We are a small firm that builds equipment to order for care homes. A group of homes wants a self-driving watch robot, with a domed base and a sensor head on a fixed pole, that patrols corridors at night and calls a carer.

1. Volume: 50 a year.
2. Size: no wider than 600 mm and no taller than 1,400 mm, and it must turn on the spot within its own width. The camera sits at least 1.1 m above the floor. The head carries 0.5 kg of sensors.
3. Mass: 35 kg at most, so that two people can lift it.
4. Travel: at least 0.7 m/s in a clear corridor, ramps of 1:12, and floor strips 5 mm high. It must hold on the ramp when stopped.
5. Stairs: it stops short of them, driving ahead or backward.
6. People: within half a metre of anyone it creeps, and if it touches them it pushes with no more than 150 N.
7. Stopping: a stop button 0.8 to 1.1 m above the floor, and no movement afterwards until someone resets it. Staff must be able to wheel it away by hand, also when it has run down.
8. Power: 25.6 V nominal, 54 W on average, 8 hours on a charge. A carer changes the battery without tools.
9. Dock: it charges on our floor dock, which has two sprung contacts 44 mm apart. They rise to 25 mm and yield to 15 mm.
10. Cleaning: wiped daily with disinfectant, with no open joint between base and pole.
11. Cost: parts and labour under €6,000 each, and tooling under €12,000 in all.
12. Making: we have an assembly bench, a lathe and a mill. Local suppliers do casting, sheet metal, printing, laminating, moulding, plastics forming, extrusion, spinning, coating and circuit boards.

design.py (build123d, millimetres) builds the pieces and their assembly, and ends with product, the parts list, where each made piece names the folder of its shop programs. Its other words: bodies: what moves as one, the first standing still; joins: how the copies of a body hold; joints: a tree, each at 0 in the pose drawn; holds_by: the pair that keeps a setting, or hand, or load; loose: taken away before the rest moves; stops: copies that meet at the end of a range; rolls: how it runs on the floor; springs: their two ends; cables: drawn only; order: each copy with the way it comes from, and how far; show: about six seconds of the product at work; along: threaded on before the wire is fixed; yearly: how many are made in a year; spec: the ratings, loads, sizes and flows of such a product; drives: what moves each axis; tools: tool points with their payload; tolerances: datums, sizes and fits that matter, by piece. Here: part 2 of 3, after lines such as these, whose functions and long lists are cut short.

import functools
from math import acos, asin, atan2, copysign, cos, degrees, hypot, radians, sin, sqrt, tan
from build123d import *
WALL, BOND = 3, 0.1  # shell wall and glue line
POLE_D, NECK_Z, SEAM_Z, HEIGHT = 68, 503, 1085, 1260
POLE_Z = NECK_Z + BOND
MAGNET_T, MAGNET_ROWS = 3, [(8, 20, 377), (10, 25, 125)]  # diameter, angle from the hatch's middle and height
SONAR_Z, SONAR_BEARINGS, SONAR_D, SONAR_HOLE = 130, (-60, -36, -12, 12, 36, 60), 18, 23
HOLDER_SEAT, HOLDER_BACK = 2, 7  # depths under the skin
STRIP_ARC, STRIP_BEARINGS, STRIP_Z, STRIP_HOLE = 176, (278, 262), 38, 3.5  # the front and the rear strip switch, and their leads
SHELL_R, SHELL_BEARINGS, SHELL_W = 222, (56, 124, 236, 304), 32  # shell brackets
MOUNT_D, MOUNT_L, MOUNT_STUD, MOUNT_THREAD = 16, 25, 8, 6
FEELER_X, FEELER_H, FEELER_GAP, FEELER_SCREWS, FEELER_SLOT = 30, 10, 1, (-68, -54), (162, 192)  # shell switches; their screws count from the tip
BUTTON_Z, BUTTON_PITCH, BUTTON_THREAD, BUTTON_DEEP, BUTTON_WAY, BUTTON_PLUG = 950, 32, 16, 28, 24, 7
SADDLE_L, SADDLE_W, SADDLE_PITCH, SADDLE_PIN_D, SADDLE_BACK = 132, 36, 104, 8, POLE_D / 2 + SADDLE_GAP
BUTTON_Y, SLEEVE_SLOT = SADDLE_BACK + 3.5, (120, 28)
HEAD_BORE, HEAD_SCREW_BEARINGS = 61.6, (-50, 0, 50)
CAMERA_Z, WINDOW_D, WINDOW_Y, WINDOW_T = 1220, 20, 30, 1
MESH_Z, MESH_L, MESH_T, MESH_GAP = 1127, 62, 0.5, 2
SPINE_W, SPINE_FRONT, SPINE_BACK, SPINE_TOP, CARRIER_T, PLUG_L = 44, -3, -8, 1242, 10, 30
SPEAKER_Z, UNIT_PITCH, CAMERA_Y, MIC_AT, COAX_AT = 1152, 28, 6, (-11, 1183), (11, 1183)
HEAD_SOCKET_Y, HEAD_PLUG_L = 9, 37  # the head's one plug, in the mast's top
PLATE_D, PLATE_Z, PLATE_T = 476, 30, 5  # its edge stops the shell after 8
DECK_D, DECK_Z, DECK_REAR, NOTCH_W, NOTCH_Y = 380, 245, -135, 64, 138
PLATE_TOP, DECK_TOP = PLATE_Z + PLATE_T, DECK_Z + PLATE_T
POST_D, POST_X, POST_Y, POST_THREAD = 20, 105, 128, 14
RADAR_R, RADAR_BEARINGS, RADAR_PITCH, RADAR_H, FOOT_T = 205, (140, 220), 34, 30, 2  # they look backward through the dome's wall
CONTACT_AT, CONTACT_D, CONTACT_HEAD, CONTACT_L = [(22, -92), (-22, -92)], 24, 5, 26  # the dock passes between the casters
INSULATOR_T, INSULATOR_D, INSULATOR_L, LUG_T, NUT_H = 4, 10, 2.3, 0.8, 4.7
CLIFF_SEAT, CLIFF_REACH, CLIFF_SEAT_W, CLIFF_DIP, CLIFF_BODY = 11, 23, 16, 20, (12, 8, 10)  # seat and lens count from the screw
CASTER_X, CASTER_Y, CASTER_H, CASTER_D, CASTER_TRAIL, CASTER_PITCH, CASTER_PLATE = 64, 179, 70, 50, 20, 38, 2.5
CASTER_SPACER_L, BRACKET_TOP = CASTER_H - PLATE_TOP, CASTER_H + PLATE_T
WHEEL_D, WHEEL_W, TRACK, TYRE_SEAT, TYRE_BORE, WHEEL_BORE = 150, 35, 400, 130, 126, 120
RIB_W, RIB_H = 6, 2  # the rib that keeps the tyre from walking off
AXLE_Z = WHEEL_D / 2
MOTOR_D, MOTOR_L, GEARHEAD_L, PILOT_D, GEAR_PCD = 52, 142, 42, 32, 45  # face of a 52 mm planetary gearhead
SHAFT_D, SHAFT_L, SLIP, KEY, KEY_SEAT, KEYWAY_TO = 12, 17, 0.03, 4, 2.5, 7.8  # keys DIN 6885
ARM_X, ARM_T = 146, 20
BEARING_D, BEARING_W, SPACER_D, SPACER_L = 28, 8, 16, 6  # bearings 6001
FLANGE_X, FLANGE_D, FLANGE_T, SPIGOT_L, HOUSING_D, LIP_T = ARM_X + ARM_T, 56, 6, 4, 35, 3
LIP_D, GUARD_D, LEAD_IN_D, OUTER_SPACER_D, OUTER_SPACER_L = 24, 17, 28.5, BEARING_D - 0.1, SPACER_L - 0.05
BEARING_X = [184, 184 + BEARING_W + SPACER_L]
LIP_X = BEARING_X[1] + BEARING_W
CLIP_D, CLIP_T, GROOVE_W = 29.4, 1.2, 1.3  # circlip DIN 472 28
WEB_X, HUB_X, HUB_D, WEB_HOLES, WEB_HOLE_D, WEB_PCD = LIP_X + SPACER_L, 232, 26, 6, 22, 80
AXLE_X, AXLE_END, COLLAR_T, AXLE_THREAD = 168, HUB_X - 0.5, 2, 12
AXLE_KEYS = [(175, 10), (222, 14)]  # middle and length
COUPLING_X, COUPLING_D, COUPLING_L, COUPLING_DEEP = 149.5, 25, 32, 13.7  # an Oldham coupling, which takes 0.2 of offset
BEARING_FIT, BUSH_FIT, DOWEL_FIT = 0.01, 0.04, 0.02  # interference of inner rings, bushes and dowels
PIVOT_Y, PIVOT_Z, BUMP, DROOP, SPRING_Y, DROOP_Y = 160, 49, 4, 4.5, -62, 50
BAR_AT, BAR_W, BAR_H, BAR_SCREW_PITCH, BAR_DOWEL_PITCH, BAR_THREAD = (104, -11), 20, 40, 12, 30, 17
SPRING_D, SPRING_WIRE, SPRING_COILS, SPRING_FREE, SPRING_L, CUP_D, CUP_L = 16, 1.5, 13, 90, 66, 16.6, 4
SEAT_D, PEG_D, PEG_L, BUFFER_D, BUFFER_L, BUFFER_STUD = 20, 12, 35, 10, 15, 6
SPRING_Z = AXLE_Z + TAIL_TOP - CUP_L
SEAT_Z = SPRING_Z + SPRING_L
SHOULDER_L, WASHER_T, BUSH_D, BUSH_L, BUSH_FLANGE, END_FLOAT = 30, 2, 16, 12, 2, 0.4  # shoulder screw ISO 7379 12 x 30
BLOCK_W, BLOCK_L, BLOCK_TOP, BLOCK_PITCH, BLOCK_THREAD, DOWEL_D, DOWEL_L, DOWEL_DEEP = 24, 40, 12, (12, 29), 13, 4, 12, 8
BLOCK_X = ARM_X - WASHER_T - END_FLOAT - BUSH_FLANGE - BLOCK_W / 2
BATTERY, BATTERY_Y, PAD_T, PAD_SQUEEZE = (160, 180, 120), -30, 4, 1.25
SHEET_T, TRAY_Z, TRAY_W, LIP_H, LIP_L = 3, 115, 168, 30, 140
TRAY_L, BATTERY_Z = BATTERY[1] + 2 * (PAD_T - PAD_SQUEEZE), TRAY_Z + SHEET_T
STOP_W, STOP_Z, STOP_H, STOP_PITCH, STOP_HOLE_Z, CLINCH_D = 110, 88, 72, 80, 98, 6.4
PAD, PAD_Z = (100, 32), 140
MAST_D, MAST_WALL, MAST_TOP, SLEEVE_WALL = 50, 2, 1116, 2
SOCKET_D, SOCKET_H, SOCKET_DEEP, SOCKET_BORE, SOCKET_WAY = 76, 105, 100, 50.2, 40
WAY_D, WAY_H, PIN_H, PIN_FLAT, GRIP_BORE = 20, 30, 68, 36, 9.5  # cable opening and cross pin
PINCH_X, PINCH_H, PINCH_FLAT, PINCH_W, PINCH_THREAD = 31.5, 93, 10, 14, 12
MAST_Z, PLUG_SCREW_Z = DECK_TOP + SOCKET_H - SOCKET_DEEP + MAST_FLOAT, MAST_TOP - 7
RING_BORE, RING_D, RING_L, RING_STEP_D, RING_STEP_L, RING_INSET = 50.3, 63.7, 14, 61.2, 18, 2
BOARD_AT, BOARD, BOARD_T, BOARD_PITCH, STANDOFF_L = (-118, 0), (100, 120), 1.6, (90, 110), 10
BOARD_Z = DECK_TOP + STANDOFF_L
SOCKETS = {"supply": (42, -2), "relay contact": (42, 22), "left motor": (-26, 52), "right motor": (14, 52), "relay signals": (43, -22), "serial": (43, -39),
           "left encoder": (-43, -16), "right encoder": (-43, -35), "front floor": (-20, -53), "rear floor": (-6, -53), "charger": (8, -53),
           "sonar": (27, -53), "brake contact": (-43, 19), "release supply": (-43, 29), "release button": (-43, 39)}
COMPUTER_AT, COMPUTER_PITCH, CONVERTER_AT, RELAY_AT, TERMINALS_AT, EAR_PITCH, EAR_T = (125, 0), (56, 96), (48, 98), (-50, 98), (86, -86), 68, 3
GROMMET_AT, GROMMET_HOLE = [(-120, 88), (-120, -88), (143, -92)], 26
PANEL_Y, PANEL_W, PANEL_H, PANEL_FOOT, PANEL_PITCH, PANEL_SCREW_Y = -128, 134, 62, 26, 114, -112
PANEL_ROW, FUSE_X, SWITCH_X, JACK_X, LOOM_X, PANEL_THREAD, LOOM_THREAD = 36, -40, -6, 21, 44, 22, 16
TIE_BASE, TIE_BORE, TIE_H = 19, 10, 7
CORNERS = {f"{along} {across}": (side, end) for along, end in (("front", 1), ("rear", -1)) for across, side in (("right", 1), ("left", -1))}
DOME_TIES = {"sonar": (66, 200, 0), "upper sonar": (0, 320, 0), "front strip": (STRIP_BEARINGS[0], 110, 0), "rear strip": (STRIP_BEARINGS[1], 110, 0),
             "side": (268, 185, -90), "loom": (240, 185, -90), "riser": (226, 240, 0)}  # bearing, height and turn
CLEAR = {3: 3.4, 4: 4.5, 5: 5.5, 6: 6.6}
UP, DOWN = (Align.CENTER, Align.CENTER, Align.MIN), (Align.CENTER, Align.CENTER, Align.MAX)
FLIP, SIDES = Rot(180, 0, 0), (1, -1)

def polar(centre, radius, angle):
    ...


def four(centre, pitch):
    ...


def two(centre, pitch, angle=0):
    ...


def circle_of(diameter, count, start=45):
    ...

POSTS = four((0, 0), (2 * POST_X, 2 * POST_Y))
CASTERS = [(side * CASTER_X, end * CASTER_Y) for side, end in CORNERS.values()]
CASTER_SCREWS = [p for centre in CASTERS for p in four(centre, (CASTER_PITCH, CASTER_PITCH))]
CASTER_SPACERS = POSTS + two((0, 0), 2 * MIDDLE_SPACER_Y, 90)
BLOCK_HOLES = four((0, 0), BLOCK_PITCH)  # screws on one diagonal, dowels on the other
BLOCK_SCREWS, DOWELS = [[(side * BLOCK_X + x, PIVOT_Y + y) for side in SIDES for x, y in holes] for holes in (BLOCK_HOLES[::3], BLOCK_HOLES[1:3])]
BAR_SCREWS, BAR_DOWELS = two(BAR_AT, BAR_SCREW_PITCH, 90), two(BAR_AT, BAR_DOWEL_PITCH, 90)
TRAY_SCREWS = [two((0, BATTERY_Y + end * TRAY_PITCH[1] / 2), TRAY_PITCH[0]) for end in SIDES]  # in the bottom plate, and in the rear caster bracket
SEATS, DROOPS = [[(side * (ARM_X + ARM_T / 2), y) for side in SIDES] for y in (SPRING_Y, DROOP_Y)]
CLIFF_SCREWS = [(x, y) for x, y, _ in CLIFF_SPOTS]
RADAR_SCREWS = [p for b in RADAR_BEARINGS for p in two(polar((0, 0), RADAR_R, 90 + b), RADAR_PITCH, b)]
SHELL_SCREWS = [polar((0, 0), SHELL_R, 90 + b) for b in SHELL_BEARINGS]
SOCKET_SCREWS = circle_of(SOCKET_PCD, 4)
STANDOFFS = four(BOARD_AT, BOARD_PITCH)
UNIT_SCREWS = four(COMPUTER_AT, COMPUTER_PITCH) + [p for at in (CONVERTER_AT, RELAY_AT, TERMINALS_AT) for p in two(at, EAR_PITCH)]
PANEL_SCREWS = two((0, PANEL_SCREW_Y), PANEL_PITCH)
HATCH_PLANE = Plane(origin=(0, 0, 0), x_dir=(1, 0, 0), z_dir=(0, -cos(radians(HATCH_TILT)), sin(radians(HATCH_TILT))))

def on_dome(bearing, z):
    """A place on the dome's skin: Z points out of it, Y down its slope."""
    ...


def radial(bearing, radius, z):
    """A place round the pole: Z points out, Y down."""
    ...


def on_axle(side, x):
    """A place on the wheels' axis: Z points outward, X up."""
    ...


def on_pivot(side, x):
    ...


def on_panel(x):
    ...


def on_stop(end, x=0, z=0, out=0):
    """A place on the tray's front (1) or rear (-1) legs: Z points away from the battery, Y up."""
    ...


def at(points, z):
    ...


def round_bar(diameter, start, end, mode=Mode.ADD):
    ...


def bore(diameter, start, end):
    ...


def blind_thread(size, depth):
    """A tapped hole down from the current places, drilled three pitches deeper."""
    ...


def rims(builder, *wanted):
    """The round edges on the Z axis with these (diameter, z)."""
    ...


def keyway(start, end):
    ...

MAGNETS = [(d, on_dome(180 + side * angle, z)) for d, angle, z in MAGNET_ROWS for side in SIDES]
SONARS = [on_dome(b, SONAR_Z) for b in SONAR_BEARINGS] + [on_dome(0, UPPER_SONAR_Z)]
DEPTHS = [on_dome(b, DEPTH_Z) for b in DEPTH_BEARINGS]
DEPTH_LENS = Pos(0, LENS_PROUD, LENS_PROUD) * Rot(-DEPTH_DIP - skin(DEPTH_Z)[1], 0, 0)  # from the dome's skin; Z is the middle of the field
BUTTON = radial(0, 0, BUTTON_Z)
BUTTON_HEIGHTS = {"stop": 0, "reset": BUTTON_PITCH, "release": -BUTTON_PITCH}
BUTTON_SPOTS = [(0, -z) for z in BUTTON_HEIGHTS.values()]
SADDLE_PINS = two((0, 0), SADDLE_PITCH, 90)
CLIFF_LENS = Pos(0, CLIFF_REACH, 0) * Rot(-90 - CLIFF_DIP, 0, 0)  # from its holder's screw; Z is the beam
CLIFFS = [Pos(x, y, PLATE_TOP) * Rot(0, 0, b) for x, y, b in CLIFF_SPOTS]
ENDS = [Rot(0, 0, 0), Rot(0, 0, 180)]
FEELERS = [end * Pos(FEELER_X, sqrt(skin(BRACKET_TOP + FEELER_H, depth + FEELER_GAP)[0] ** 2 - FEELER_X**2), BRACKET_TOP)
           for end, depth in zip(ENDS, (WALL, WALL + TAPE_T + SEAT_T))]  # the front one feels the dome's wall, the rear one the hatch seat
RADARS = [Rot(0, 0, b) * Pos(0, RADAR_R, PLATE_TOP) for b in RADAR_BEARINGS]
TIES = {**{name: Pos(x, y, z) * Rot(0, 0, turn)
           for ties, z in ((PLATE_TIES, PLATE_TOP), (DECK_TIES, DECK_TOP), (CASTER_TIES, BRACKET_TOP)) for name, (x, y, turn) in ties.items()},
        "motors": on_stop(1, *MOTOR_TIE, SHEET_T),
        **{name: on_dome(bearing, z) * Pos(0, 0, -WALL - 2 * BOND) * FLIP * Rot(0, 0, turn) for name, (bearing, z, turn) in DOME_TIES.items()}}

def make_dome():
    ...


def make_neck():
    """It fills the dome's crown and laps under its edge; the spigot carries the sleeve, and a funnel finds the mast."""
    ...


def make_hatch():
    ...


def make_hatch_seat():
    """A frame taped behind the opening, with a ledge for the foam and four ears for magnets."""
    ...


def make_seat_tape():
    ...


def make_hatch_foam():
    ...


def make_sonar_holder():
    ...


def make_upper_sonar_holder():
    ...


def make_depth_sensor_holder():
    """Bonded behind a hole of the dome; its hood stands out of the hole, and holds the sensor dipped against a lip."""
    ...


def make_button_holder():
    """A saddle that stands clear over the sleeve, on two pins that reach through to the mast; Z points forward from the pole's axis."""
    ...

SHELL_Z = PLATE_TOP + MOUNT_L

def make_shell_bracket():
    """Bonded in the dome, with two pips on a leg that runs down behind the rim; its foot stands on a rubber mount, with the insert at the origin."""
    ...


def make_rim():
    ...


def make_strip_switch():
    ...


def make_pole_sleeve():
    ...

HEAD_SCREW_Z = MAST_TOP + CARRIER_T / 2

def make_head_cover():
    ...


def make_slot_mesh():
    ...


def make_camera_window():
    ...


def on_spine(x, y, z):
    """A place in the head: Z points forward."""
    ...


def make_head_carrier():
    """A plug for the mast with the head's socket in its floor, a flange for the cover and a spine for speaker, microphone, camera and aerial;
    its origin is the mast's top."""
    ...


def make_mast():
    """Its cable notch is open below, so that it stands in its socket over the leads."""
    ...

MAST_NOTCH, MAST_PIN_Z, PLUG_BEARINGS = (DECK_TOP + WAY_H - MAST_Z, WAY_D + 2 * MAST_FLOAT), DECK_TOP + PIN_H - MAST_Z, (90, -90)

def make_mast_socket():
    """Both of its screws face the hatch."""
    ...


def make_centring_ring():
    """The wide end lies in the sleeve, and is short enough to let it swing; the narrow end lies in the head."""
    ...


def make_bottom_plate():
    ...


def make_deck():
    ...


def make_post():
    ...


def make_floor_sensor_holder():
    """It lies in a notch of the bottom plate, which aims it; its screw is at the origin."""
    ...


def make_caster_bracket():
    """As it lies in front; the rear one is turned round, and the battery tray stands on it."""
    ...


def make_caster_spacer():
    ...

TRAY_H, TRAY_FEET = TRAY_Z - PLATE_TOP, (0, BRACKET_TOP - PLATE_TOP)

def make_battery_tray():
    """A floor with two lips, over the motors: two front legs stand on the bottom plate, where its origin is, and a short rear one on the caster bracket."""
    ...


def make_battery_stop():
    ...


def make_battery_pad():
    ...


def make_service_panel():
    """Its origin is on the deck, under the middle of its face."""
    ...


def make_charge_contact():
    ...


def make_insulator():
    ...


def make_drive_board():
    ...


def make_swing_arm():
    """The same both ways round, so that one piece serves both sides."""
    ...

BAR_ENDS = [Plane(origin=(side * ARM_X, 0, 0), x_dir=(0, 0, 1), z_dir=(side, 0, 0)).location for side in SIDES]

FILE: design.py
def make_cross_bar():
    with BuildPart() as bar:
        Box(2 * ARM_X, BAR_W, BAR_H)
        with Locations(*BAR_ENDS):
            with Locations(*two((0, 0), BAR_SCREW_PITCH)):
                blind_thread(5, BAR_THREAD)
            with Locations(*two((0, 0), BAR_DOWEL_PITCH)):
                bore(DOWEL_D - DOWEL_FIT, 0, -DOWEL_DEEP - 1)
    return bar.part


PIVOT_H = PIVOT_Z - PLATE_TOP


def block_outline():
    with BuildSketch(mode=Mode.PRIVATE) as outline:
        with Locations((0, -PIVOT_H)):
            Rectangle(BLOCK_L, PIVOT_H + BLOCK_TOP, align=(Align.CENTER, Align.MIN))
        fillet(outline.vertices().group_by(Axis.Y)[-1], 6)
    return outline.sketch


def make_pivot_block():
    with BuildPart() as block:
        extrude(block_outline(), BLOCK_W)
        bore(BUSH_D, 0, BLOCK_W)
        chamfer(rims(block, (BUSH_D, 0), (BUSH_D, BLOCK_W)), 0.4)
        foot = [Pos(y, -PIVOT_H, BLOCK_W / 2 + x) * Rot(90, 0, 0) for x, y in BLOCK_HOLES]
        with Locations(*foot[::3]):
            blind_thread(5, BLOCK_THREAD)
        with Locations(*foot[1:3]):
            bore(DOWEL_D - DOWEL_FIT, 0, -DOWEL_DEEP - 1)
    return block.part


def make_bearing_housing():
    start, end, groove = FLANGE_X - SPIGOT_L, LIP_X + LIP_T, BEARING_X[0] - GROOVE_W
    with BuildPart() as housing:
        round_bar(PILOT_D - SLIP, start, FLANGE_X)
        round_bar(FLANGE_D, FLANGE_X, FLANGE_X + FLANGE_T)
        round_bar(HOUSING_D, FLANGE_X, end)
        bore(LEAD_IN_D, start, groove - 3)
        bore(BEARING_D, start, LIP_X)
        bore(CLIP_D, groove, BEARING_X[0])
        bore(LIP_D, LIP_X, LIP_X + 1)
        bore(GUARD_D, LIP_X, end)  # runs close round the spacer, as a hair guard
        chamfer(rims(housing, (PILOT_D - SLIP, start), (LEAD_IN_D, start), (HOUSING_D, end), (FLANGE_D, FLANGE_X + FLANGE_T)), 0.5)
        chamfer(rims(housing, (BEARING_D, groove - 3)), 0.24)
        with Locations(*circle_of(GEAR_PCD, 4)):
            bore(CLEAR[5], FLANGE_X, FLANGE_X + FLANGE_T)
    return housing.part


def make_axle():
    with BuildPart() as axle:
        round_bar(SHAFT_D - SLIP, AXLE_X, AXLE_END)
        round_bar(SHAFT_D + BEARING_FIT, BEARING_X[0], LIP_X)
        round_bar(SPACER_D, BEARING_X[0] - COLLAR_T, BEARING_X[0])
        chamfer(rims(axle, (SHAFT_D - SLIP, AXLE_X), (SHAFT_D - SLIP, AXLE_END)), 0.5)
        with BuildSketch(Plane.YZ.offset(SHAFT_D / 2 - KEY_SEAT)):
            for middle, length in AXLE_KEYS:
                with Locations((0, middle)):
                    SlotOverall(length, KEY, rotation=90)
        extrude(amount=KEY, mode=Mode.SUBTRACT)
        with Locations((0, 0, AXLE_END)):
            blind_thread(5, AXLE_THREAD)
    return axle.part


def make_bearing_spacer():
    with BuildPart() as spacer:
        round_bar(SPACER_D, 0, SPACER_L)
        Hole((SHAFT_D + 0.1) / 2)
        chamfer(spacer.edges().filter_by(GeomType.CIRCLE), 0.3)
    return spacer.part


def make_outer_spacer():
    """A little shorter than the inner one, so that the bearings carry no preload."""
    with BuildPart() as spacer:
        round_bar(OUTER_SPACER_D, 0, OUTER_SPACER_L)
        Hole(LIP_D / 2)
    return spacer.part


WHEEL_IN, WHEEL_OUT = (TRACK - WHEEL_W) / 2, (TRACK + WHEEL_W) / 2
RIB_IN, RIB_OUT = (TRACK - RIB_W) / 2, (TRACK + RIB_W) / 2


def make_wheel():
    """A cup over the bearing housing, so that the tyre runs between the bearings."""
    with BuildPart() as wheel:
        round_bar(TYRE_SEAT, WHEEL_IN, WHEEL_OUT)
        round_bar(TYRE_SEAT + 2 * RIB_H, RIB_IN, RIB_OUT)
        round_bar(HUB_D, WHEEL_OUT, HUB_X)
        bore(WHEEL_BORE, WHEEL_IN, WEB_X)
        bore(SHAFT_D, WEB_X, HUB_X)
        chamfer(rims(wheel, (TYRE_SEAT, WHEEL_IN), (TYRE_SEAT, WHEEL_OUT), (WHEEL_BORE, WHEEL_IN), (HUB_D, HUB_X)), 1)
        chamfer(rims(wheel, (SHAFT_D, WEB_X)), 0.4)
        with Locations(*circle_of(WEB_PCD, WEB_HOLES, 0)):
            bore(WEB_HOLE_D, WEB_X, WHEEL_OUT)
        keyway(WEB_X, HUB_X)
    return wheel.part


def make_spring():
    with BuildPart() as spring:
        round_bar(SPRING_D, 0, SPRING_L)
        Hole(SPRING_D / 2 - SPRING_WIRE)
    return spring.part


def make_spring_seat():
    """It hangs under the deck; its peg guides the spring and carries the buffer. The origin is on the spring's face."""
    height = DECK_Z - SEAT_Z
    with BuildPart() as seat:
        round_bar(SEAT_D, 0, height)
        round_bar(PEG_D, 0, -PEG_L)
        chamfer(rims(seat, (PEG_D, -PEG_L), (SEAT_D, height)), 0.5)
        with Locations((0, 0, height)):
            blind_thread(6, POST_THREAD)
        with Locations(Pos(0, 0, -PEG_L) * FLIP):
            blind_thread(4, BUFFER_STUD + 2)
    return seat.part


# ---------------------------------------------------------------- bought units


def make_gearmotor():
    face, back = ARM_X, ARM_X - MOTOR_L
    with BuildPart() as motor:
        round_bar(MOTOR_D, face - GEARHEAD_L, face)  # gearhead
        round_bar(MOTOR_D - 2, back + 36, face)  # motor
        round_bar(MOTOR_D - 4, back + 16, face)  # brake
        round_bar(MOTOR_D - 6, back, face)  # encoder cap
        round_bar(PILOT_D - SLIP, face, face + 3)
        chamfer(rims(motor, (MOTOR_D, face), (MOTOR_D, face - GEARHEAD_L), (MOTOR_D - 6, back)), 0.6)
        bore(SHAFT_D + 0.04, face - 30, face + 3)
        bore(SPACER_D + 0.1, face - 16.05, face - 9.95)
        with Locations(*circle_of(GEAR_PCD, 4)):
            bore(5, face - 11, face)
        with Locations((0, 0, back + 9)):  # keyed sockets: the motor's ahead, and one for encoder and brake behind
            Box(12, MOTOR_D + 6, 10)
    return motor.part


def make_gearmotor_shaft():
    with BuildPart() as shaft:
        round_bar(SHAFT_D - SLIP, ARM_X - 29, ARM_X + SHAFT_L)
        round_bar(SPACER_D, ARM_X - 16, ARM_X - 10)
        with BuildSketch(Plane.YZ.offset(SHAFT_D / 2 - KEY_SEAT)):
            with Locations((0, ARM_X + 10)):
                SlotOverall(12, KEY, rotation=90)
        extrude(amount=KEY)
    return shaft.part


def make_coupling():
    with BuildPart() as coupling:
        round_bar(COUPLING_D - 0.6, 0, COUPLING_L)  # sliding disc
        for start, end in ((0, COUPLING_DEEP), (COUPLING_L - COUPLING_DEEP, COUPLING_L)):  # hubs
            round_bar(COUPLING_D, start, end)
            bore(SHAFT_D, start, end)
            keyway(start, end)
    return coupling.part


def make_ring(outer, inner, length):
    with BuildPart() as ring:
        round_bar(outer, 0, length)
        Hole(inner / 2)
    return ring.part


def make_bearing_outer():
    with BuildPart() as ring:
        round_bar(BEARING_D, 0, BEARING_W)
        Hole(17.2 / 2)
        bore(23, 0, 0.3)
        bore(23, BEARING_W - 0.3, BEARING_W)
    return ring.part


def make_circlip():
    with BuildPart() as clip:
        round_bar(CLIP_D, 0, CLIP_T)
        Hole(24 / 2)
        Box(CLIP_D, 5, 2 * CLIP_T, align=(Align.MIN, Align.CENTER, Align.CENTER), mode=Mode.SUBTRACT)
    return clip.part


def make_key(length):
    with BuildPart() as key:
        with BuildSketch(Plane.YZ.offset(SHAFT_D / 2 - KEY_SEAT)):
            SlotOverall(length, KEY, rotation=90)
        extrude(amount=KEY)
    return key.part


def make_tyre():
    """Drawn with its free bore, 3 % under the wheel that it is stretched on."""
    with BuildPart() as tyre:
        round_bar(WHEEL_D, WHEEL_IN, WHEEL_OUT)
        fillet(tyre.edges().filter_by(GeomType.CIRCLE), 6)
        bore(TYRE_BORE, WHEEL_IN, WHEEL_OUT)
        bore(TYRE_BORE + 2 * RIB_H, RIB_IN, RIB_OUT)
    return tyre.part


def make_bush():
    with BuildPart() as bush:
        round_bar(20, 0, BUSH_FLANGE)
        round_bar(BUSH_D + BUSH_FIT, BUSH_FLANGE - BUSH_L, 0)
        Hole(SHAFT_D / 2)
    return bush.part


def make_buffer():
    with BuildPart() as buffer:
        round_bar(BUFFER_D, 0, BUFFER_L)
        round_bar(4, -BUFFER_STUD, 0)
    return buffer.part


def make_shell_mount():
    with BuildPart() as mount:
        round_bar(MOUNT_D, 0, MOUNT_L)
        round_bar(5, 0, MOUNT_L + MOUNT_STUD)
        bore(5, 0, MOUNT_THREAD)
    return mount.part


def make_shell_switch():
    """Its origin is under the plunger's tip, which points along Y."""
    with BuildPart() as switch:
        with Locations((0, -74, 0)):
            Box(14, 38, FEELER_H + 6, align=(Align.CENTER, Align.MIN, Align.MIN))
        with Locations(Pos(0, 0, FEELER_H) * Rot(-90, 0, 0)):
            round_bar(8, -40, -14)  # guide
            round_bar(5, -14, -2.5)
            with Locations((0, 0, -2.5)):
                Sphere(2.5)
        with Locations(*[(0, y) for y in FEELER_SCREWS]):
            bore(4, 0, 9)
    return switch.part


def make_caster_plate():
    with BuildPart() as plate:
        with BuildSketch():
            RectangleRounded(CASTER_PITCH + 12, CASTER_PITCH + 12, 5)
            with Locations(*four((0, 0), (CASTER_PITCH, CASTER_PITCH))):
                Circle(CLEAR[5] / 2, mode=Mode.SUBTRACT)
        extrude(amount=-CASTER_PLATE)
        round_bar(38, 0, -7)  # ball race
        round_bar(10, 0, -13.1)  # king pin
        round_bar(16, -13.1, -15)
    return plate.part


def make_caster_fork():
    drop = CASTER_D / 2 - CASTER_H
    with BuildPart() as fork:
        round_bar(38, -7.05, -13.05)
        with BuildSketch(Plane.YZ.offset(11), Plane.YZ.offset(-13)):
            Polygon((-13, -13), (-CASTER_TRAIL - 7, drop + 4), (-CASTER_TRAIL - 7, drop - 6), (-CASTER_TRAIL + 5, drop - 6), (13, -13), align=None)
        extrude(amount=2)
        bore(10.08, 0, -14)
        with Locations(Pos(0, -CASTER_TRAIL, drop) * Rot(0, 90, 0)):
            round_bar(6, -13.8, 13.8)
            round_bar(10, 10.1, 11)
            round_bar(10, -10.1, -11)
    return fork.part


def make_caster_wheel():
    with BuildPart() as wheel:
        round_bar(CASTER_D, -10, 10)
        fillet(wheel.edges().filter_by(GeomType.CIRCLE), 4)
        Hole(6.08 / 2)
    return wheel.part


BATTERY_SOCKET, PLUG_LENGTH, PLUG_PITCH = (-52, 100), 22, 7.2  # XT60


def make_battery():
    rear = -BATTERY[1] / 2
    with BuildPart() as battery:
        Box(*BATTERY, align=UP)
        fillet(battery.edges(), 5)
        with Locations((0, rear, 72)):  # handle
            Box(100, 26, 16, align=(Align.CENTER, Align.MAX, Align.CENTER))
            Box(84, 20, 16, align=(Align.CENTER, Align.MAX, Align.CENTER), mode=Mode.SUBTRACT)
        with Locations((BATTERY_SOCKET[0], rear, BATTERY_SOCKET[1])):  # XT60 socket
            Box(22, 8, 14)
            Box(16, 16, 8, mode=Mode.SUBTRACT)
    return battery.part


def make_battery_plug():
    with BuildPart() as plug:
        Box(16, PLUG_LENGTH, 8.04, align=(Align.CENTER, Align.MAX, Align.CENTER))
        with Locations(*[place * Rot(90, 0, 0) for place in at(two((0, 0), PLUG_PITCH), 0)]):  # the contacts that the leads are soldered into
            bore(4.3, 0, PLUG_LENGTH)
    return plug.part


def ears(length, width):
    with BuildSketch(mode=Mode.PRIVATE) as base:
        RectangleRounded(length, width, 3)
        with Locations(*two((0, 0), EAR_PITCH)):
            Circle(CLEAR[4] / 2, mode=Mode.SUBTRACT)
    return base.sketch


def sockets(height, *points, width=10):
    """Keyed sockets with their plugs, on a unit's top."""
    with Locations(*at(points, height)):
        Box(width, 8, 6, align=UP)


COMPUTER_H, CONVERTER_H, RELAY_H, TERMINALS_H = 36, 26, 40, 14
HEAD_PORTS = {"head": 0, "aerial": 14}


def make_computer():
    with BuildPart() as computer:
        with BuildSketch():
            RectangleRounded(76, COMPUTER_PITCH[1] + 12, 4)
            with Locations(*four((0, 0), COMPUTER_PITCH)):
                Circle(CLEAR[4] / 2, mode=Mode.SUBTRACT)
        extrude(amount=EAR_T)
        Box(76, 84, COMPUTER_H, align=UP)
        with Locations((0, 0, COMPUTER_H)), GridLocations(7, 1, 10, 1):  # cooling fins
            Box(4, 56, 6, align=DOWN, mode=Mode.SUBTRACT)
        sockets(COMPUTER_H, (-20, 35), (-20, -35))
        with Locations(*[(-38, y, WAY_H - 4) for y in HEAD_PORTS.values()]):
            Box(6, 9, 8)
    return computer.part


def make_converter():
    with BuildPart() as converter:
        extrude(ears(EAR_PITCH + 10, 52), EAR_T)
        Box(56, 52, CONVERTER_H, align=UP)
        sockets(CONVERTER_H, (16, -16), (16, 16))
    return converter.part


RELAY_PORTS = {"supply": (18, -14), "contact": (-18, -14), "signals": (0, -14), "button": (18, 14), "strip": (0, 14), "shell": (-18, 14),
               "brakes": (-18, 0)}


def make_safety_relay():
    with BuildPart() as relay:
        extrude(ears(EAR_PITCH + 10, 45), EAR_T)
        Box(56, 45, RELAY_H, align=UP)
        sockets(RELAY_H, *RELAY_PORTS.values())
    return relay.part


WAYS = [-25 + 10 * k for k in range(6)]


def make_terminal_block():
    with BuildPart() as block:
        extrude(ears(EAR_PITCH + 10, 24), EAR_T)
        Box(58, 24, TERMINALS_H, align=UP)
        sockets(TERMINALS_H, *[(x, y) for x in WAYS for y in (6, -6)], width=7)
    return block.part


def make_main_switch():
    with BuildPart() as switch:
        round_bar(29, 0, 5)
        round_bar(PANEL_THREAD, 0, -16)
        Box(15, 15, 34, align=DOWN)
        Box(7, 26, 20, align=UP)  # lever
    return switch.part


def make_fuse_holder():
    with BuildPart() as fuse:
        round_bar(28, 0, 4)
        round_bar(19, 0, 18)  # cap
        round_bar(PANEL_THREAD, 0, -16)
        round_bar(18, 0, -34)
    return fuse.part


def make_charge_socket():
    with BuildPart() as jack:
        round_bar(10, 0, 2)
        round_bar(8, 0, -8)
        round_bar(6.5, 0, -13)
        bore(5.6, 2, -7)
    return jack.part


def make_shell_socket():
    with BuildPart() as socket:
        round_bar(LOOM_THREAD + 4, 0, 2)
        round_bar(LOOM_THREAD, 10, -10)
        round_bar(LOOM_THREAD - 2, 0, -16)
        bore(12, 10, 0)
    return socket.part


def make_shell_plug():
    with BuildPart() as plug:
        round_bar(LOOM_THREAD + 3, 3, 28)
        bore(LOOM_THREAD, 3, 10)  # its ring is screwed on the socket
        with Locations(Pos(0, 0, 20) * Rot(0, 90, 0)):
            round_bar(13, 0, 22)
    return plug.part


def make_head_socket():
    """It lies in the head carrier, and its nut and plug come from below."""
    with BuildPart() as socket:
        round_bar(LOOM_THREAD + 4, 0, 2)
        round_bar(LOOM_THREAD - 2, 0, 14)
        round_bar(LOOM_THREAD, 0, -15)
        bore(12, -5, -15)
    return socket.part


def make_head_plug():
    with BuildPart() as plug:
        round_bar(LOOM_THREAD + 3, 0, -25)
        round_bar(13, 0, -HEAD_PLUG_L)  # cord grip
        bore(LOOM_THREAD, 0, -7)  # its ring is screwed on the socket
    return plug.part


def button_body():
    """Thread and contact block of a button, with a keyed socket in its back."""
    round_bar(BUTTON_THREAD + 5, 0, 3)
    round_bar(BUTTON_THREAD, -12, 0)
    Box(11, 11, BUTTON_DEEP, align=DOWN)
    with Locations((0, 0, -BUTTON_DEEP)):
        Box(8, 8, 5, align=UP, mode=Mode.SUBTRACT)


def make_stop_button():
    with BuildPart() as button:
        button_body()
        round_bar(BUTTON_THREAD, 0, 11)
        round_bar(29, 11, 20)
        fillet(rims(button, (29, 20)), 6)
    return button.part


def make_push_button():
    with BuildPart() as button:
        button_body()
        round_bar(BUTTON_THREAD - 1, 0, 5)
        fillet(rims(button, (BUTTON_THREAD - 1, 5)), 1)
    return button.part


def make_button_plug():
    with BuildPart() as plug:
        Box(8, 8.04, 5, align=UP)
        Box(12, 12, BUTTON_PLUG, align=DOWN)
    return plug.part


def make_sonar():
    with BuildPart() as sonar:
        round_bar(SONAR_HOLE - 1, 0, HOLDER_SEAT + 0.5)
        round_bar(SONAR_D, 0, -20)
        Box(14, 7, 25, align=DOWN)  # two sockets, for the bus in and out
        bore(15, HOLDER_SEAT, HOLDER_SEAT + 0.5)
    return sonar.part


def make_cliff_sensor():
    with BuildPart() as sensor:
        Box(*CLIFF_BODY, align=DOWN)
        bore(6, 0, -0.5)  # lens
        with Locations((0, -CLIFF_BODY[1] / 2, -CLIFF_BODY[2] / 2)):  # two sockets, for the bus in and out
            Box(11, 8, 6, align=(Align.CENTER, Align.MAX, Align.CENTER))
    return sensor.part


def make_depth_sensor():
    with BuildPart() as sensor:
        Box(*CLIFF_BODY, align=DOWN)
        Box(11, 6, 2 * CLIFF_BODY[2], align=DOWN)  # two sockets, for the bus in and out
        bore(5, 0, -0.5)  # lens
    return sensor.part


def make_radar():
    with BuildPart() as radar:
        with BuildSketch():
            SlotCenterToCenter(RADAR_PITCH, 10)
            with Locations(*two((0, 0), RADAR_PITCH)):
                Circle(CLEAR[3] / 2, mode=Mode.SUBTRACT)
        extrude(amount=FOOT_T)
        Box(24, 12, RADAR_H, align=UP)
        sockets(RADAR_H, (0, 0))
    return radar.part


def square_frame():
    with BuildSketch(mode=Mode.PRIVATE) as frame:
        RectangleRounded(UNIT_PITCH + 6, UNIT_PITCH + 6, 2)
        with Locations(*four((0, 0), (UNIT_PITCH, UNIT_PITCH))):
            Circle(2.4 / 2, mode=Mode.SUBTRACT)
    return frame.sketch


def make_camera():
    with BuildPart() as camera:
        extrude(square_frame(), 1.6)
        Box(16, 16, 9, align=UP)
        round_bar(14, 0, 21)  # M12 lens
        with Locations((0, 14, 0)):  # USB socket
            Box(12, 6, 7, align=UP)
    return camera.part


def make_speaker():
    with BuildPart() as speaker:
        extrude(square_frame(), -2)
        Cone(14.5, 9, 6, align=UP)
        round_bar(18, 0, 11)  # magnet
    return speaker.part


def make_microphone():
    with BuildPart() as microphone:
        round_bar(9.7, 0, 5)
    return microphone.part


def make_aerial():
    with BuildPart() as aerial:
        Box(14, 40, 0.6, align=DOWN)
    return aerial.part


def make_grommet():
    with BuildPart() as grommet:
        round_bar(GROMMET_HOLE + 6, 0, 2.5)
        round_bar(GROMMET_HOLE, 0, -PLATE_T)
        round_bar(GROMMET_HOLE + 1.4, -PLATE_T, -PLATE_T - 2)
        Hole((GROMMET_HOLE - 5) / 2)
    return grommet.part


def make_cord_grip():
    """Drawn with its free shank, which the hole squeezes on the leads."""
    with BuildPart() as grip:
        round_bar(WAY_D + 3, 0, 2.5)
        round_bar(WAY_D + 1, 0, -CARRIER_T)
        Hole(GRIP_BORE / 2)
    return grip.part


def make_cable_tie():
    with BuildPart() as tie:
        with BuildSketch():
            RectangleRounded(TIE_BASE, TIE_BASE, 4)
        extrude(amount=TIE_H - TIE_BORE / 2 - 0.2)
        with Locations(Pos(0, 0, TIE_H) * Rot(90, 0, 0)):
            round_bar(TIE_BORE + 2.4, -1.8, 1.8)
            bore(TIE_BORE, -1.8, 1.8)
    return tie.part


def make_ring_lug():
    with BuildPart() as lug:
        round_bar(10, 0, LUG_T)
        Box(16, 5, LUG_T, align=(Align.MIN, Align.CENTER, Align.MIN))
        with Locations((9, 0, 0)):
            Box(7, 5, 4.5, align=(Align.MIN, Align.CENTER, Align.MIN))
        bore(5.3, 0, 1)
    return lug.part


# ---------------------------------------------------------------- fasteners


def hex_face(across, z):
    with BuildSketch(Plane.XY.offset(z), mode=Mode.PRIVATE) as face:
        RegularPolygon(across / 2, 6, major_radius=False)
    return face.sketch


def make_cap_screw(size, length):
    head, key = {5: (8.5, 4), 6: (10, 5)}[size]
    with BuildPart() as screw:
        round_bar(head, 0, size)
        round_bar(size, 0, -length)
        chamfer(rims(screw, (head, size), (size, -length)), size / 10)
        extrude(hex_face(key, size), -size / 2, mode=Mode.SUBTRACT)
    return screw.part


def make_button_screw(size, length):
    head, key, high = {3: 5.7, 4: 7.6, 5: 9.5, 6: 10.5}[size], {3: 2, 4: 2.5, 5: 3, 6: 4}[size], 0.55 * size
    with BuildPart() as screw:
        round_bar(head, 0, high)
        fillet(rims(screw, (head, high)), 0.8 * high)
        round_bar(size, 0, -length)
        chamfer(rims(screw, (size, -length)), size / 10)
        extrude(hex_face(key, high), -0.6 * high, mode=Mode.SUBTRACT)
    return screw.part


def make_cover_screw():
    with BuildPart() as screw:
        Cone(1.5, 3.36, 1.86, align=DOWN)
        round_bar(3, 0, -8)
        extrude(hex_face(2, 0), -1.3, mode=Mode.SUBTRACT)
    return screw.part


def make_tapping_screw():
    with BuildPart() as screw:
        round_bar(4.2, 0, 1.8)
        fillet(rims(screw, (4.2, 1.8)), 0.8)
        round_bar(2.2, 0, -6.5)
    return screw.part


def make_set_screw():
    with BuildPart() as screw:
        round_bar(3, 0, -5)
        chamfer(rims(screw, (3, -5)), 0.35)
        extrude(hex_face(1.5, 0), -2, mode=Mode.SUBTRACT)
    return screw.part


def make_shoulder_screw():
    with BuildPart() as screw:
        round_bar(18, 0, 9)
        round_bar(SHAFT_D - SLIP, 0, -SHOULDER_L)
        round_bar(10, 0, -SHOULDER_L - 16)
        extrude(hex_face(6, 9), -5, mode=Mode.SUBTRACT)
    return screw.part


def make_thumb_screw():
    with BuildPart() as screw:
        round_bar(10, 0, 7.5)
        round_bar(20, 7.5, 11.5)
        round_bar(5, 0, -10)
    return screw.part


def make_nut(size, across, height):
    with BuildPart() as nut:
        extrude(hex_face(across, 0), height)
        Hole(size / 2)
    return nut.part


def make_lock_nut():
    with BuildPart() as nut:
        extrude(hex_face(8, 0), NUT_H)
        round_bar(7.5, 0, NUT_H + 1.5)
        Hole(5 / 2)
    return nut.part


def make_clinch_nut():
    with BuildPart() as nut:
        round_bar(8.7, 0, 2)
        round_bar(CLINCH_D, 0, -0.9)
        Hole(5 / 2)
    return nut.part


def make_insert(size, length):
    with BuildPart() as insert:
        round_bar(size + 1, 0, -length)
        Hole(size / 2)
    return insert.part


def make_standoff():
    with BuildPart() as standoff:
        extrude(hex_face(5.5, 0), STANDOFF_L)
        round_bar(3, 0, -5)
        bore(3, STANDOFF_L, STANDOFF_L - 6.5)
    return standoff.part


def make_pin(diameter, length, edge):
    with BuildPart() as pin:
        round_bar(diameter, 0, length)
        chamfer(pin.edges().filter_by(GeomType.CIRCLE), edge)
    return pin.part


# ---------------------------------------------------------------- assembly; of each pair the right or the front one comes first

ARMS = [Pos(side * (ARM_X + ARM_T / 2) - ARM_T / 2, 0, AXLE_Z) * Plane.YZ.location for side in SIDES]

BLOCKS = [Pos(side * BLOCK_X - BLOCK_W / 2, PIVOT_Y, PIVOT_Z) * Plane.YZ.location for side in SIDES]
AXLES = [on_axle(side, 0) for side in SIDES]
RING, BAR = Pos(0, 0, SEAM_Z - RING_INSET) * FLIP, Pos(0, 0, AXLE_Z) * Pos(0, *BAR_AT)
MAGNET_DEPTHS = (WALL + MAGNET_T, WALL + 2 * MAGNET_T + 0.2)  # in the hatch, and in its seat
BATTERY_PLUG = (BATTERY_SOCKET[0], BATTERY_Y - BATTERY[1] / 2 + 8, BATTERY_Z + BATTERY_SOCKET[1])
CONTACT_TOP, LUG_TURN = PLATE_TOP + INSULATOR_T + NUT_H, 40  # each lug lies between two nuts, so that no plastic carries its pressure
AERIAL_Z, HEAD_SOCKET = CAMERA_Z - 2, Pos(0, HEAD_SOCKET_Y, MAST_TOP - PLUG_L + WALL)
BUTTONS = [BUTTON * place for place in at(BUTTON_SPOTS, BUTTON_Y)]

if __name__ == "__main__":
    sonar_holder, shell_bracket, post, caster_bracket = make_sonar_holder(), make_shell_bracket(), make_post(), make_caster_bracket()
    battery_stop, battery_pad, contact, insulator = make_battery_stop(), make_battery_pad(), make_charge_contact(), make_insulator()
    arm, block, housing, axle, coupling, spacer = make_swing_arm(), make_pivot_block(), make_bearing_housing(), make_axle(), make_coupling(), make_bearing_spacer()
    wheel, tyre, spring, spring_seat, buffer, bush = make_wheel(), make_tyre(), make_spring(), make_spring_seat(), make_buffer(), make_bush()
    gearmotor, motor_shaft, circlip, shoulder_screw = make_gearmotor(), make_gearmotor_shaft(), make_circlip(), make_shoulder_screw()
    outer_ring, inner_ring, end_washer = make_bearing_outer(), make_ring(17.1, SHAFT_D, BEARING_W), make_ring(20, 5.3, 1.5)
    outer_spacer, pivot_washer, strip_switch = make_outer_spacer(), make_ring(20, 10.5, WASHER_T), make_strip_switch()
    cliff_holder, radar, depth_holder, depth_sensor = make_floor_sensor_holder(), make_radar(), make_depth_sensor_holder(), make_depth_sensor()
    caster_spacer, shell_mount, shell_switch = make_caster_spacer(), make_shell_mount(), make_shell_switch()
    push_button, button_plug = make_push_button(), make_button_plug()
    short_key, long_key = (make_key(length) for _, length in AXLE_KEYS)
    caster_plate, caster_fork, caster_wheel = make_caster_plate(), make_caster_fork(), make_caster_wheel()
    sonar, cliff_sensor, grommet, ring_lug, standoff = make_sonar(), make_cliff_sensor(), make_grommet(), make_ring_lug(), make_standoff()
    m3x6, m3x20, m4x8, m4x12 = (make_button_screw(*size) for size in ((3, 6), (3, 20), (4, 8), (4, 12)))
    m5x8, m5x10, m5x12, m6x16, m6x55 = (make_button_screw(*size) for size in ((5, 8), (5, 10), (5, 12), (6, 16), (6, 55)))
    m5x16, m5x35 = make_cap_screw(5, 16), make_cap_screw(5, 35)
    cover_screw, tapping_screw, thumb_screw, clinch_nut = make_cover_screw(), make_tapping_screw(), make_thumb_screw(), make_clinch_nut()
    sonar_nut, panel_nut, contact_nut = make_nut(SONAR_D, 24, 4), make_nut(PANEL_THREAD, 27, 5), make_nut(5, 8, NUT_H)
    small_nut, lock_nut, cable_tie = make_nut(BUTTON_THREAD, 19, 4), make_lock_nut(), make_cable_tie()
    m3_insert, m4_insert, m5_insert = make_insert(3, 5), make_insert(4, 6), make_insert(5, 8)
    dowel, magnet = make_pin(DOWEL_D, DOWEL_L, 0.4), {d: make_pin(d, MAGNET_T, 0.2) for d, _, _ in MAGNET_ROWS}

    assembly = Compound(children=[
        Pos(0, 0, PLATE_Z) * make_bottom_plate(),  # Bottom plate-1
        Pos(0, 0, DECK_Z) * make_deck(),  # Deck-1
        *[place * post for place in at(POSTS, BRACKET_TOP)],  # Post
        *[place * FLIP * m6x16 for place in at(SOCKET_SCREWS, DECK_Z)],  # Frame screw with thread lock
        *[place * m6x16 for place in at(POSTS + SEATS, DECK_TOP)],  # Frame screw with thread lock

        *[place * arm for place in ARMS],  # Swing arm
        *[place * gearmotor for place in AXLES],  # Gearmotor
        *[place * motor_shaft for place in AXLES],  # Gearmotor shaft
        *[place * housing for place in AXLES],  # Bearing housing
        *[on_axle(side, FLANGE_X + FLANGE_T) * Pos(*p) * m5x35 for side in SIDES for p in circle_of(GEAR_PCD, 4)],  # Gearhead screw with thread lock
        *[place * axle for place in AXLES],  # Axle
        *[on_axle(side, x) * outer_ring for side in SIDES for x in BEARING_X],  # Bearing outer ring
        *[on_axle(side, x) * inner_ring for side in SIDES for x in BEARING_X],  # Bearing inner ring
        *[on_axle(side, x + BEARING_W) * spacer for side in SIDES for x in BEARING_X],  # Bearing spacer
        *[on_axle(side, BEARING_X[0] + BEARING_W) * outer_spacer for side in SIDES],  # Outer spacer
        *[on_axle(side, BEARING_X[0] - CLIP_T) * circlip for side in SIDES],  # Circlip
        *[on_axle(side, COUPLING_X) * coupling for side in SIDES],  # Coupling
        *[on_axle(side, AXLE_KEYS[0][0]) * short_key for side in SIDES],  # Coupling key
        *[on_axle(side, AXLE_KEYS[1][0]) * long_key for side in SIDES],  # Wheel key
        *[place * wheel for place in AXLES],  # Wheel
        *[place * tyre for place in AXLES],  # Tyre
        *[on_axle(side, HUB_X) * end_washer for side in SIDES],  # End washer
        *[on_axle(side, HUB_X + 1.5) * m5x12 for side in SIDES],  # Wheel screw with thread lock
        *[place * block for place in BLOCKS],  # Pivot block
        *[on_pivot(side, BLOCK_X + BLOCK_W / 2) * bush for side in SIDES],  # Pivot bush
        *[on_pivot(side, ARM_X - WASHER_T) * pivot_washer for side in SIDES],  # Pivot washer
        *[on_pivot(side, ARM_X - WASHER_T - SHOULDER_L) * FLIP * shoulder_screw for side in SIDES],  # Shoulder screw with thread lock
        *[place * dowel for place in at(DOWELS, PLATE_TOP + DOWEL_DEEP - DOWEL_L)],  # Dowel
        *[place * FLIP * m5x16 for place in at(BLOCK_SCREWS, PLATE_Z)],  # Block screw with thread lock
        BAR * make_cross_bar(),  # Cross bar-1
        *[Pos(0, *p) * on_axle(side, ARM_X - DOWEL_DEEP) * dowel for side in SIDES for p in BAR_DOWELS],  # Dowel
        *[Pos(0, *p) * on_axle(side, FLANGE_X) * m5x35 for side in SIDES for p in BAR_SCREWS],  # Cross bar screw with thread lock
        *[place * spring_seat for place in at(SEATS, SEAT_Z)],  # Spring seat
        *[place * spring for place in at(SEATS, SPRING_Z)],  # Suspension spring
        *[place * buffer for place in [p * FLIP for p in at(SEATS, SEAT_Z - PEG_L)] + at(DROOPS, PLATE_TOP)],  # Rubber buffer

        *[end * Pos(0, 0, CASTER_H) * caster_bracket for end in ENDS],  # Caster bracket
        *[place * caster_spacer for place in at(CASTER_SPACERS, PLATE_TOP)],  # Caster spacer
        *[place * FLIP * m6x55 for place in at(CASTER_SPACERS, PLATE_Z)],  # Spacer screw with thread lock
        *[place * shell_switch for place in FEELERS],  # Shell switch
        *[place * Pos(0, y, -PLATE_T) * FLIP * m4x12 for place in FEELERS for y in FEELER_SCREWS],  # Switch screw with lock patch
        *[place * caster_plate for place in at(CASTERS, CASTER_H)],  # Caster plate
        *[place * caster_fork for place in at(CASTERS, CASTER_H)],  # Caster fork
        *[place * Pos(0, -CASTER_TRAIL) * Rot(0, 90, 0) * caster_wheel for place in at(CASTERS, CASTER_D / 2)],  # Caster wheel
        *[place * FLIP * m5x8 for place in at(CASTER_SCREWS, CASTER_H - CASTER_PLATE)],  # Chassis screw with thread lock
        *[place * m5x8 for screws, foot in zip(TRAY_SCREWS, TRAY_FEET) for place in at(screws, PLATE_TOP + foot + SHEET_T)],  # Chassis screw with thread lock
        *[on_stop(1, x, STOP_HOLE_Z, SHEET_T) * m5x8 for x, _ in two((0, 0), STOP_PITCH)],  # Chassis screw with thread lock

        Pos(0, BATTERY_Y, PLATE_TOP) * make_battery_tray(),  # Battery tray-1
        *[on_stop(end, x, STOP_HOLE_Z, -SHEET_T) * FLIP * clinch_nut for end in SIDES for x, _ in two((0, 0), STOP_PITCH)],  # Clinch nut
        *[on_stop(end, 0, STOP_Z) * battery_stop for end in SIDES],  # Battery stop
        *[on_stop(end, 0, PAD_Z, -PAD_T) * battery_pad for end in SIDES],  # Battery pad
        *[on_stop(-1, x, STOP_HOLE_Z, SHEET_T) * thumb_screw for x, _ in two((0, 0), STOP_PITCH)],  # Thumb screw
        Pos(0, BATTERY_Y, BATTERY_Z) * make_battery(),  # Battery-1
        Pos(*BATTERY_PLUG) * make_battery_plug(),  # Battery plug-1

        *[place * cliff_holder for place in CLIFFS],  # Floor sensor holder
        *[place * CLIFF_LENS * cliff_sensor for place in CLIFFS],  # Floor-edge sensor
        *[place * radar for place in RADARS],  # Radar sensor
        *[place * m3x6 for place in at(CLIFF_SCREWS + RADAR_SCREWS, PLATE_TOP + FOOT_T) + at(STANDOFFS, BOARD_Z + BOARD_T)],  # Small screw with lock patch
        *[place * insulator for place in at(CONTACT_AT, PLATE_TOP) + [p * FLIP for p in at(CONTACT_AT, PLATE_Z)]],  # Insulator
        *[place * contact for place in at(CONTACT_AT, PLATE_Z - INSULATOR_T)],  # Charge contact
        *[place * Rot(0, 0, LUG_TURN) * ring_lug for place in at(CONTACT_AT, CONTACT_TOP)],  # Ring lug
        *[place * contact_nut for place in at(CONTACT_AT, CONTACT_TOP - NUT_H)],  # Contact nut
        *[place * lock_nut for place in at(CONTACT_AT, CONTACT_TOP + LUG_T)],  # Lock nut

        *[place * grommet for place in at(GROMMET_AT, DECK_TOP)],  # Grommet
        *[place * cable_tie for place in TIES.values()],  # Cable tie
        radial(-90, SOCKET_D / 2, DECK_TOP + WAY_H) * make_cord_grip(),  # Cord grip-1
        *[place * standoff for place in at(STANDOFFS, DECK_TOP)],  # Standoff
        Pos(*BOARD_AT, BOARD_Z) * make_drive_board(),  # Drive board-1
        Pos(*COMPUTER_AT, DECK_TOP) * make_computer(),  # Computer-1
        Pos(*CONVERTER_AT, DECK_TOP) * make_converter(),  # Converter-1
        Pos(*RELAY_AT, DECK_TOP) * make_safety_relay(),  # Safety relay-1
        Pos(*TERMINALS_AT, DECK_TOP) * make_terminal_block(),  # Terminal block-1
        Pos(0, PANEL_Y, DECK_TOP) * make_service_panel(),  # Service panel-1
        *[place * m4x8 for place in at(UNIT_SCREWS, DECK_TOP + EAR_T) + at(PANEL_SCREWS, DECK_TOP + SHEET_T)],  # Unit screw with lock patch
        *[radial(b, MAST_D / 2, PLUG_SCREW_Z) * m4x8 for b in PLUG_BEARINGS],  # Unit screw with lock patch
        on_panel(FUSE_X) * make_fuse_holder(),  # Fuse holder-1
        on_panel(SWITCH_X) * make_main_switch(),  # Main switch-1
        on_panel(JACK_X) * make_charge_socket(),  # Charge socket-1
        *[on_panel(x) * Pos(0, 0, -SHEET_T) * FLIP * panel_nut for x in (FUSE_X, SWITCH_X)],  # Panel nut
        on_panel(JACK_X) * Pos(0, 0, -SHEET_T) * FLIP * make_nut(8, 13, 4),  # Socket nut-1
        on_panel(LOOM_X) * make_shell_socket(),  # Shell socket-1
        on_panel(LOOM_X) * Pos(0, 0, -SHEET_T) * FLIP * small_nut,  # Small panel nut-1
        on_panel(LOOM_X) * make_shell_plug(),  # Shell plug-1

        Pos(0, 0, DECK_TOP) * make_mast_socket(),  # Mast socket-1
        Pos(0, 0, MAST_Z) * make_mast(),  # Mast-1
        Pos(PINCH_X, 0, 0) * radial(180, PINCH_FLAT, DECK_TOP + PINCH_H) * make_cap_screw(6, 20),  # Pinch screw with lock patch-1
        radial(180, PIN_FLAT, DECK_TOP + PIN_H) * m5x16,  # Mast pin screw with lock patch-1
        RING * make_centring_ring(),  # Centring ring-1
        RING * radial(-90, MAST_D / 2 + 5, -RING_STEP_L / 2) * make_set_screw(),  # Set screw-1
        BUTTON * make_button_holder(),  # Button holder-1
        BUTTONS[0] * make_stop_button(),  # Emergency stop button-1
        BUTTONS[1] * push_button,  # Reset button-1
        BUTTONS[2] * push_button,  # Brake release button-1
        *[BUTTON * place * FLIP * small_nut for place in at(BUTTON_SPOTS, SADDLE_BACK)],  # Small panel nut
        *[place * Pos(0, 0, -BUTTON_DEEP) * button_plug for place in BUTTONS],  # Button plug
        *[BUTTON * place * m3x20 for place in at(SADDLE_PINS, BUTTON_Y)],  # Button screw with lock patch
        Pos(0, 0, POLE_Z) * make_pole_sleeve(),  # Pole sleeve-1

        Pos(0, 0, MAST_TOP) * make_head_carrier(),  # Head carrier-1
        HEAD_SOCKET * make_head_socket(),  # Head socket-1
        HEAD_SOCKET * Pos(0, 0, -WALL) * FLIP * small_nut,  # Small panel nut-5
        HEAD_SOCKET * Pos(0, 0, -8) * make_head_plug(),  # Head plug-1
        *[radial(b, MAST_D / 2 - MAST_WALL - 0.2, PLUG_SCREW_Z) * m4_insert for b in PLUG_BEARINGS],  # Plug insert
        *[radial(b, RING_STEP_D / 2 - 0.1, HEAD_SCREW_Z) * m3_insert for b in HEAD_SCREW_BEARINGS],  # Cover insert
        on_spine(0, CAMERA_Y, CAMERA_Z) * make_camera(),  # Camera-1
        on_spine(0, SPINE_BACK, SPEAKER_Z) * make_speaker(),  # Speaker-1
        on_spine(MIC_AT[0], SPINE_BACK, MIC_AT[1]) * make_microphone(),  # Microphone-1
        on_spine(0, SPINE_BACK, AERIAL_Z) * make_aerial(),  # Aerial-1
        *[on_spine(x, CAMERA_Y + 1.6, z) * tapping_screw for x, z in four((0, CAMERA_Z), (UNIT_PITCH, UNIT_PITCH))],  # Tapping screw
        *[on_spine(x, SPINE_BACK - 2, z) * FLIP * tapping_screw for x, z in four((0, SPEAKER_Z), (UNIT_PITCH, UNIT_PITCH))],  # Tapping screw
        Pos(0, 0, SEAM_Z) * make_head_cover(),  # Head cover-1
        Pos(0, 0, MESH_Z) * Rot(0, 0, 45) * make_slot_mesh(),  # Slot mesh-1
        radial(0, WINDOW_Y, CAMERA_Z) * make_camera_window(),  # Camera window-1
        *[radial(b, POLE_D / 2 - 0.2, HEAD_SCREW_Z) * cover_screw for b in HEAD_SCREW_BEARINGS],  # Cover screw

        Pos() * make_dome(),  # Dome-1
        Pos() * make_neck(),  # Neck-1
        Pos() * make_rim(),  # Rim-1
        *[Rot(0, 0, turn + 90 - STRIP_ARC / 2) * strip_switch for turn in (0, 180)],  # Strip switch
        HATCH_PLANE.location * make_hatch_seat(),  # Hatch seat-1
        Pos() * make_seat_tape(),  # Seat tape-1
        Pos() * make_hatch_foam(),  # Hatch foam-1
        HATCH_PLANE.location * make_hatch(),  # Hatch-1
        *[place * Pos(0, 0, -depth) * magnet[d] for depth in MAGNET_DEPTHS for d, place in MAGNETS[:2]],  # Small magnet
        *[place * Pos(0, 0, -depth) * magnet[d] for depth in MAGNET_DEPTHS for d, place in MAGNETS[2:]],  # Magnet
        *[Rot(0, 0, b) * Pos(0, SHELL_R, SHELL_Z) * shell_bracket for b in SHELL_BEARINGS],  # Shell bracket
        *[place * FLIP * m5_insert for place in at(SHELL_SCREWS, SHELL_Z)],  # Shell insert
        *[place * shell_mount for place in at(SHELL_SCREWS, PLATE_TOP)],  # Shell mount
        *[place * FLIP * m5x10 for place in at(SHELL_SCREWS, PLATE_Z)],  # Shell screw with lock patch
        *[place * sonar_holder for place in SONARS[:-1]],  # Sonar holder
        SONARS[-1] * make_upper_sonar_holder(),  # Upper sonar holder-1
        *[place * Pos(0, 0, -HOLDER_SEAT) * sonar for place in SONARS],  # Ultrasonic sensor
        *[place * Pos(0, 0, -HOLDER_BACK) * FLIP * sonar_nut for place in SONARS],  # Sensor nut
        *[place * depth_holder for place in DEPTHS],  # Depth sensor holder
        *[place * DEPTH_LENS * depth_sensor for place in DEPTHS],  # Depth sensor
    ])


# ---------------------------------------------------------------- cables


def lead(d, finish, *corners, on="frame"):
    """A cable along these corners, each rounded to over three diameters; its start and its first corner ride on the body named."""
    spots = [Vector(*c) for c in corners]
    runs = [b - a for a, b in zip(spots, spots[1:])]
    ways = [run.normalized() for run in runs]
    through = [(spots[0], ways[0])]
    for k, spot in enumerate(spots[1:-1]):
        back = 3.3 * d * tan(radians(ways[k].get_angle(ways[k + 1])) / 2)
        back = min(max(back, d), runs[k].length * (0.45 if k else 0.9), runs[k + 1].length * (0.45 if k < len(runs) - 2 else 0.9))
        through += [(spot - ways[k] * back, ways[k]), (spot + ways[k + 1] * back, ways[k + 1])]
    through.append((spots[-1], ways[-1]))
    return {"d": d, "finish": finish + " plastic", "through": [[on if k < 3 else "frame", [round(v, 2) for v in spot], [round(v, 3) for v in way]]
                                                               for k, (spot, way) in enumerate(through)]}


def hop(start, end, z, *by):
    """Corners of a way up from one socket, across at height z, and down into another."""
    return [start, (*start[:2], z), *[(*p, z) for p in by], (*end[:2], z), end]


def spot(place, x, y, z):
    return tuple((place * Pos(x, y, z)).position)


def socket(name):
    return BOARD_AT[0] + SOCKETS[name][0], BOARD_AT[1] + SOCKETS[name][1], BOARD_Z + BOARD_T


def port(unit, height, x, y):
    return unit[0] + x, unit[1] + y, DECK_TOP + height + 6


def terminal(way, row):
    return port(TERMINALS_AT, TERMINALS_H, WAYS[way], 6 * row)


def relay(name, across=0):
    x, y = RELAY_PORTS[name]
    return port(RELAY_AT, RELAY_H, x + across, y)


def riser(grommet, angle, low, end, high, *by):
    """Corners of a way up through a grommet, on its lane at that angle, and over into a socket."""
    lane = GROMMET_AT[grommet] if angle is None else polar(GROMMET_AT[grommet], 6.5, angle)
    return hop((*lane, low), end, high, *by)


def floor_port(k, x):
    """Corners of a way out of a floor-edge sensor's socket, and up."""
    return [*[spot(CLIFFS[k] * CLIFF_LENS, x, -y, -CLIFF_BODY[2] / 2) for y in (12, 26)], spot(CLIFFS[k], 2 * x, 8, LOOP_H)]


def radar_port(k, x):
    return [spot(RADARS[k], x, 0, z) for z in (RADAR_H + 6, LOOP_H)]


def sonar_port(k, x):
    return [spot(SONARS[k], x, 0, -depth) for depth in (27, 47)]


def depth_port(k, x):
    return [spot(DEPTHS[k] * DEPTH_LENS, x, 0, -depth) for depth in (2 * CLIFF_BODY[2], 38)]


def feeler_port(k):
    return [spot(FEELERS[k], 0, y, FEELER_H) for y in (-74, -90)]


def button_port(name, x=0, z=0):
    """Corners of a way out of the back of a button's plug."""
    return [(x, BUTTON_Y - BUTTON_DEEP - BUTTON_PLUG - back, BUTTON_Z + BUTTON_HEIGHTS[name] + z) for back in (0, 14)]


def head_port(x, y):
    """Corners of a way up out of the head's socket."""
    return [spot(HEAD_SOCKET, x, y, z) for z in (14, 46)]


def link(d, finish, start, end, by=()):
    """A lead of the sensors' bus, from one socket to the next."""
    return lead(d, finish, *start, *by, *end[::-1])


def on_wall(bearing, z, depth=11):
    return spot(on_dome(bearing, z), 0, 0, -depth)


def lug(k, reach):
    return *polar(CONTACT_AT[k], reach, LUG_TURN), CONTACT_TOP + 2.5


def tied(name, across=0, up=0):
    """Two corners, one each side of a tie."""
    return [spot(TIES[name], across, y, TIE_H + up) for y in (-16, 16)]


def over_caster(name):
    """From a floor-edge sensor at the middle outward: over the shell switch, and through the tie on the caster's bracket."""
    side, end = CORNERS[name]
    return [(side * (FEELER_X + 8), end * (CASTER_Y + 28), PLATE_TOP + LOOP_H), *tied(name + " caster")]


def to_shell_plug(across, up):
    """The dome's three leads run together round its wall, and in from the side to one plug behind the hatch."""
    bearing, y, z = DOME_TIES["riser"][0], PANEL_Y - 20 + up, ROW_Z - across
    return [*tied("loom", across, up), *tied("riser", across, up), on_wall(bearing - across / 3, z, 12 + up), (LOOM_X + 44, y, z), (LOOM_X + 22, y, z)]
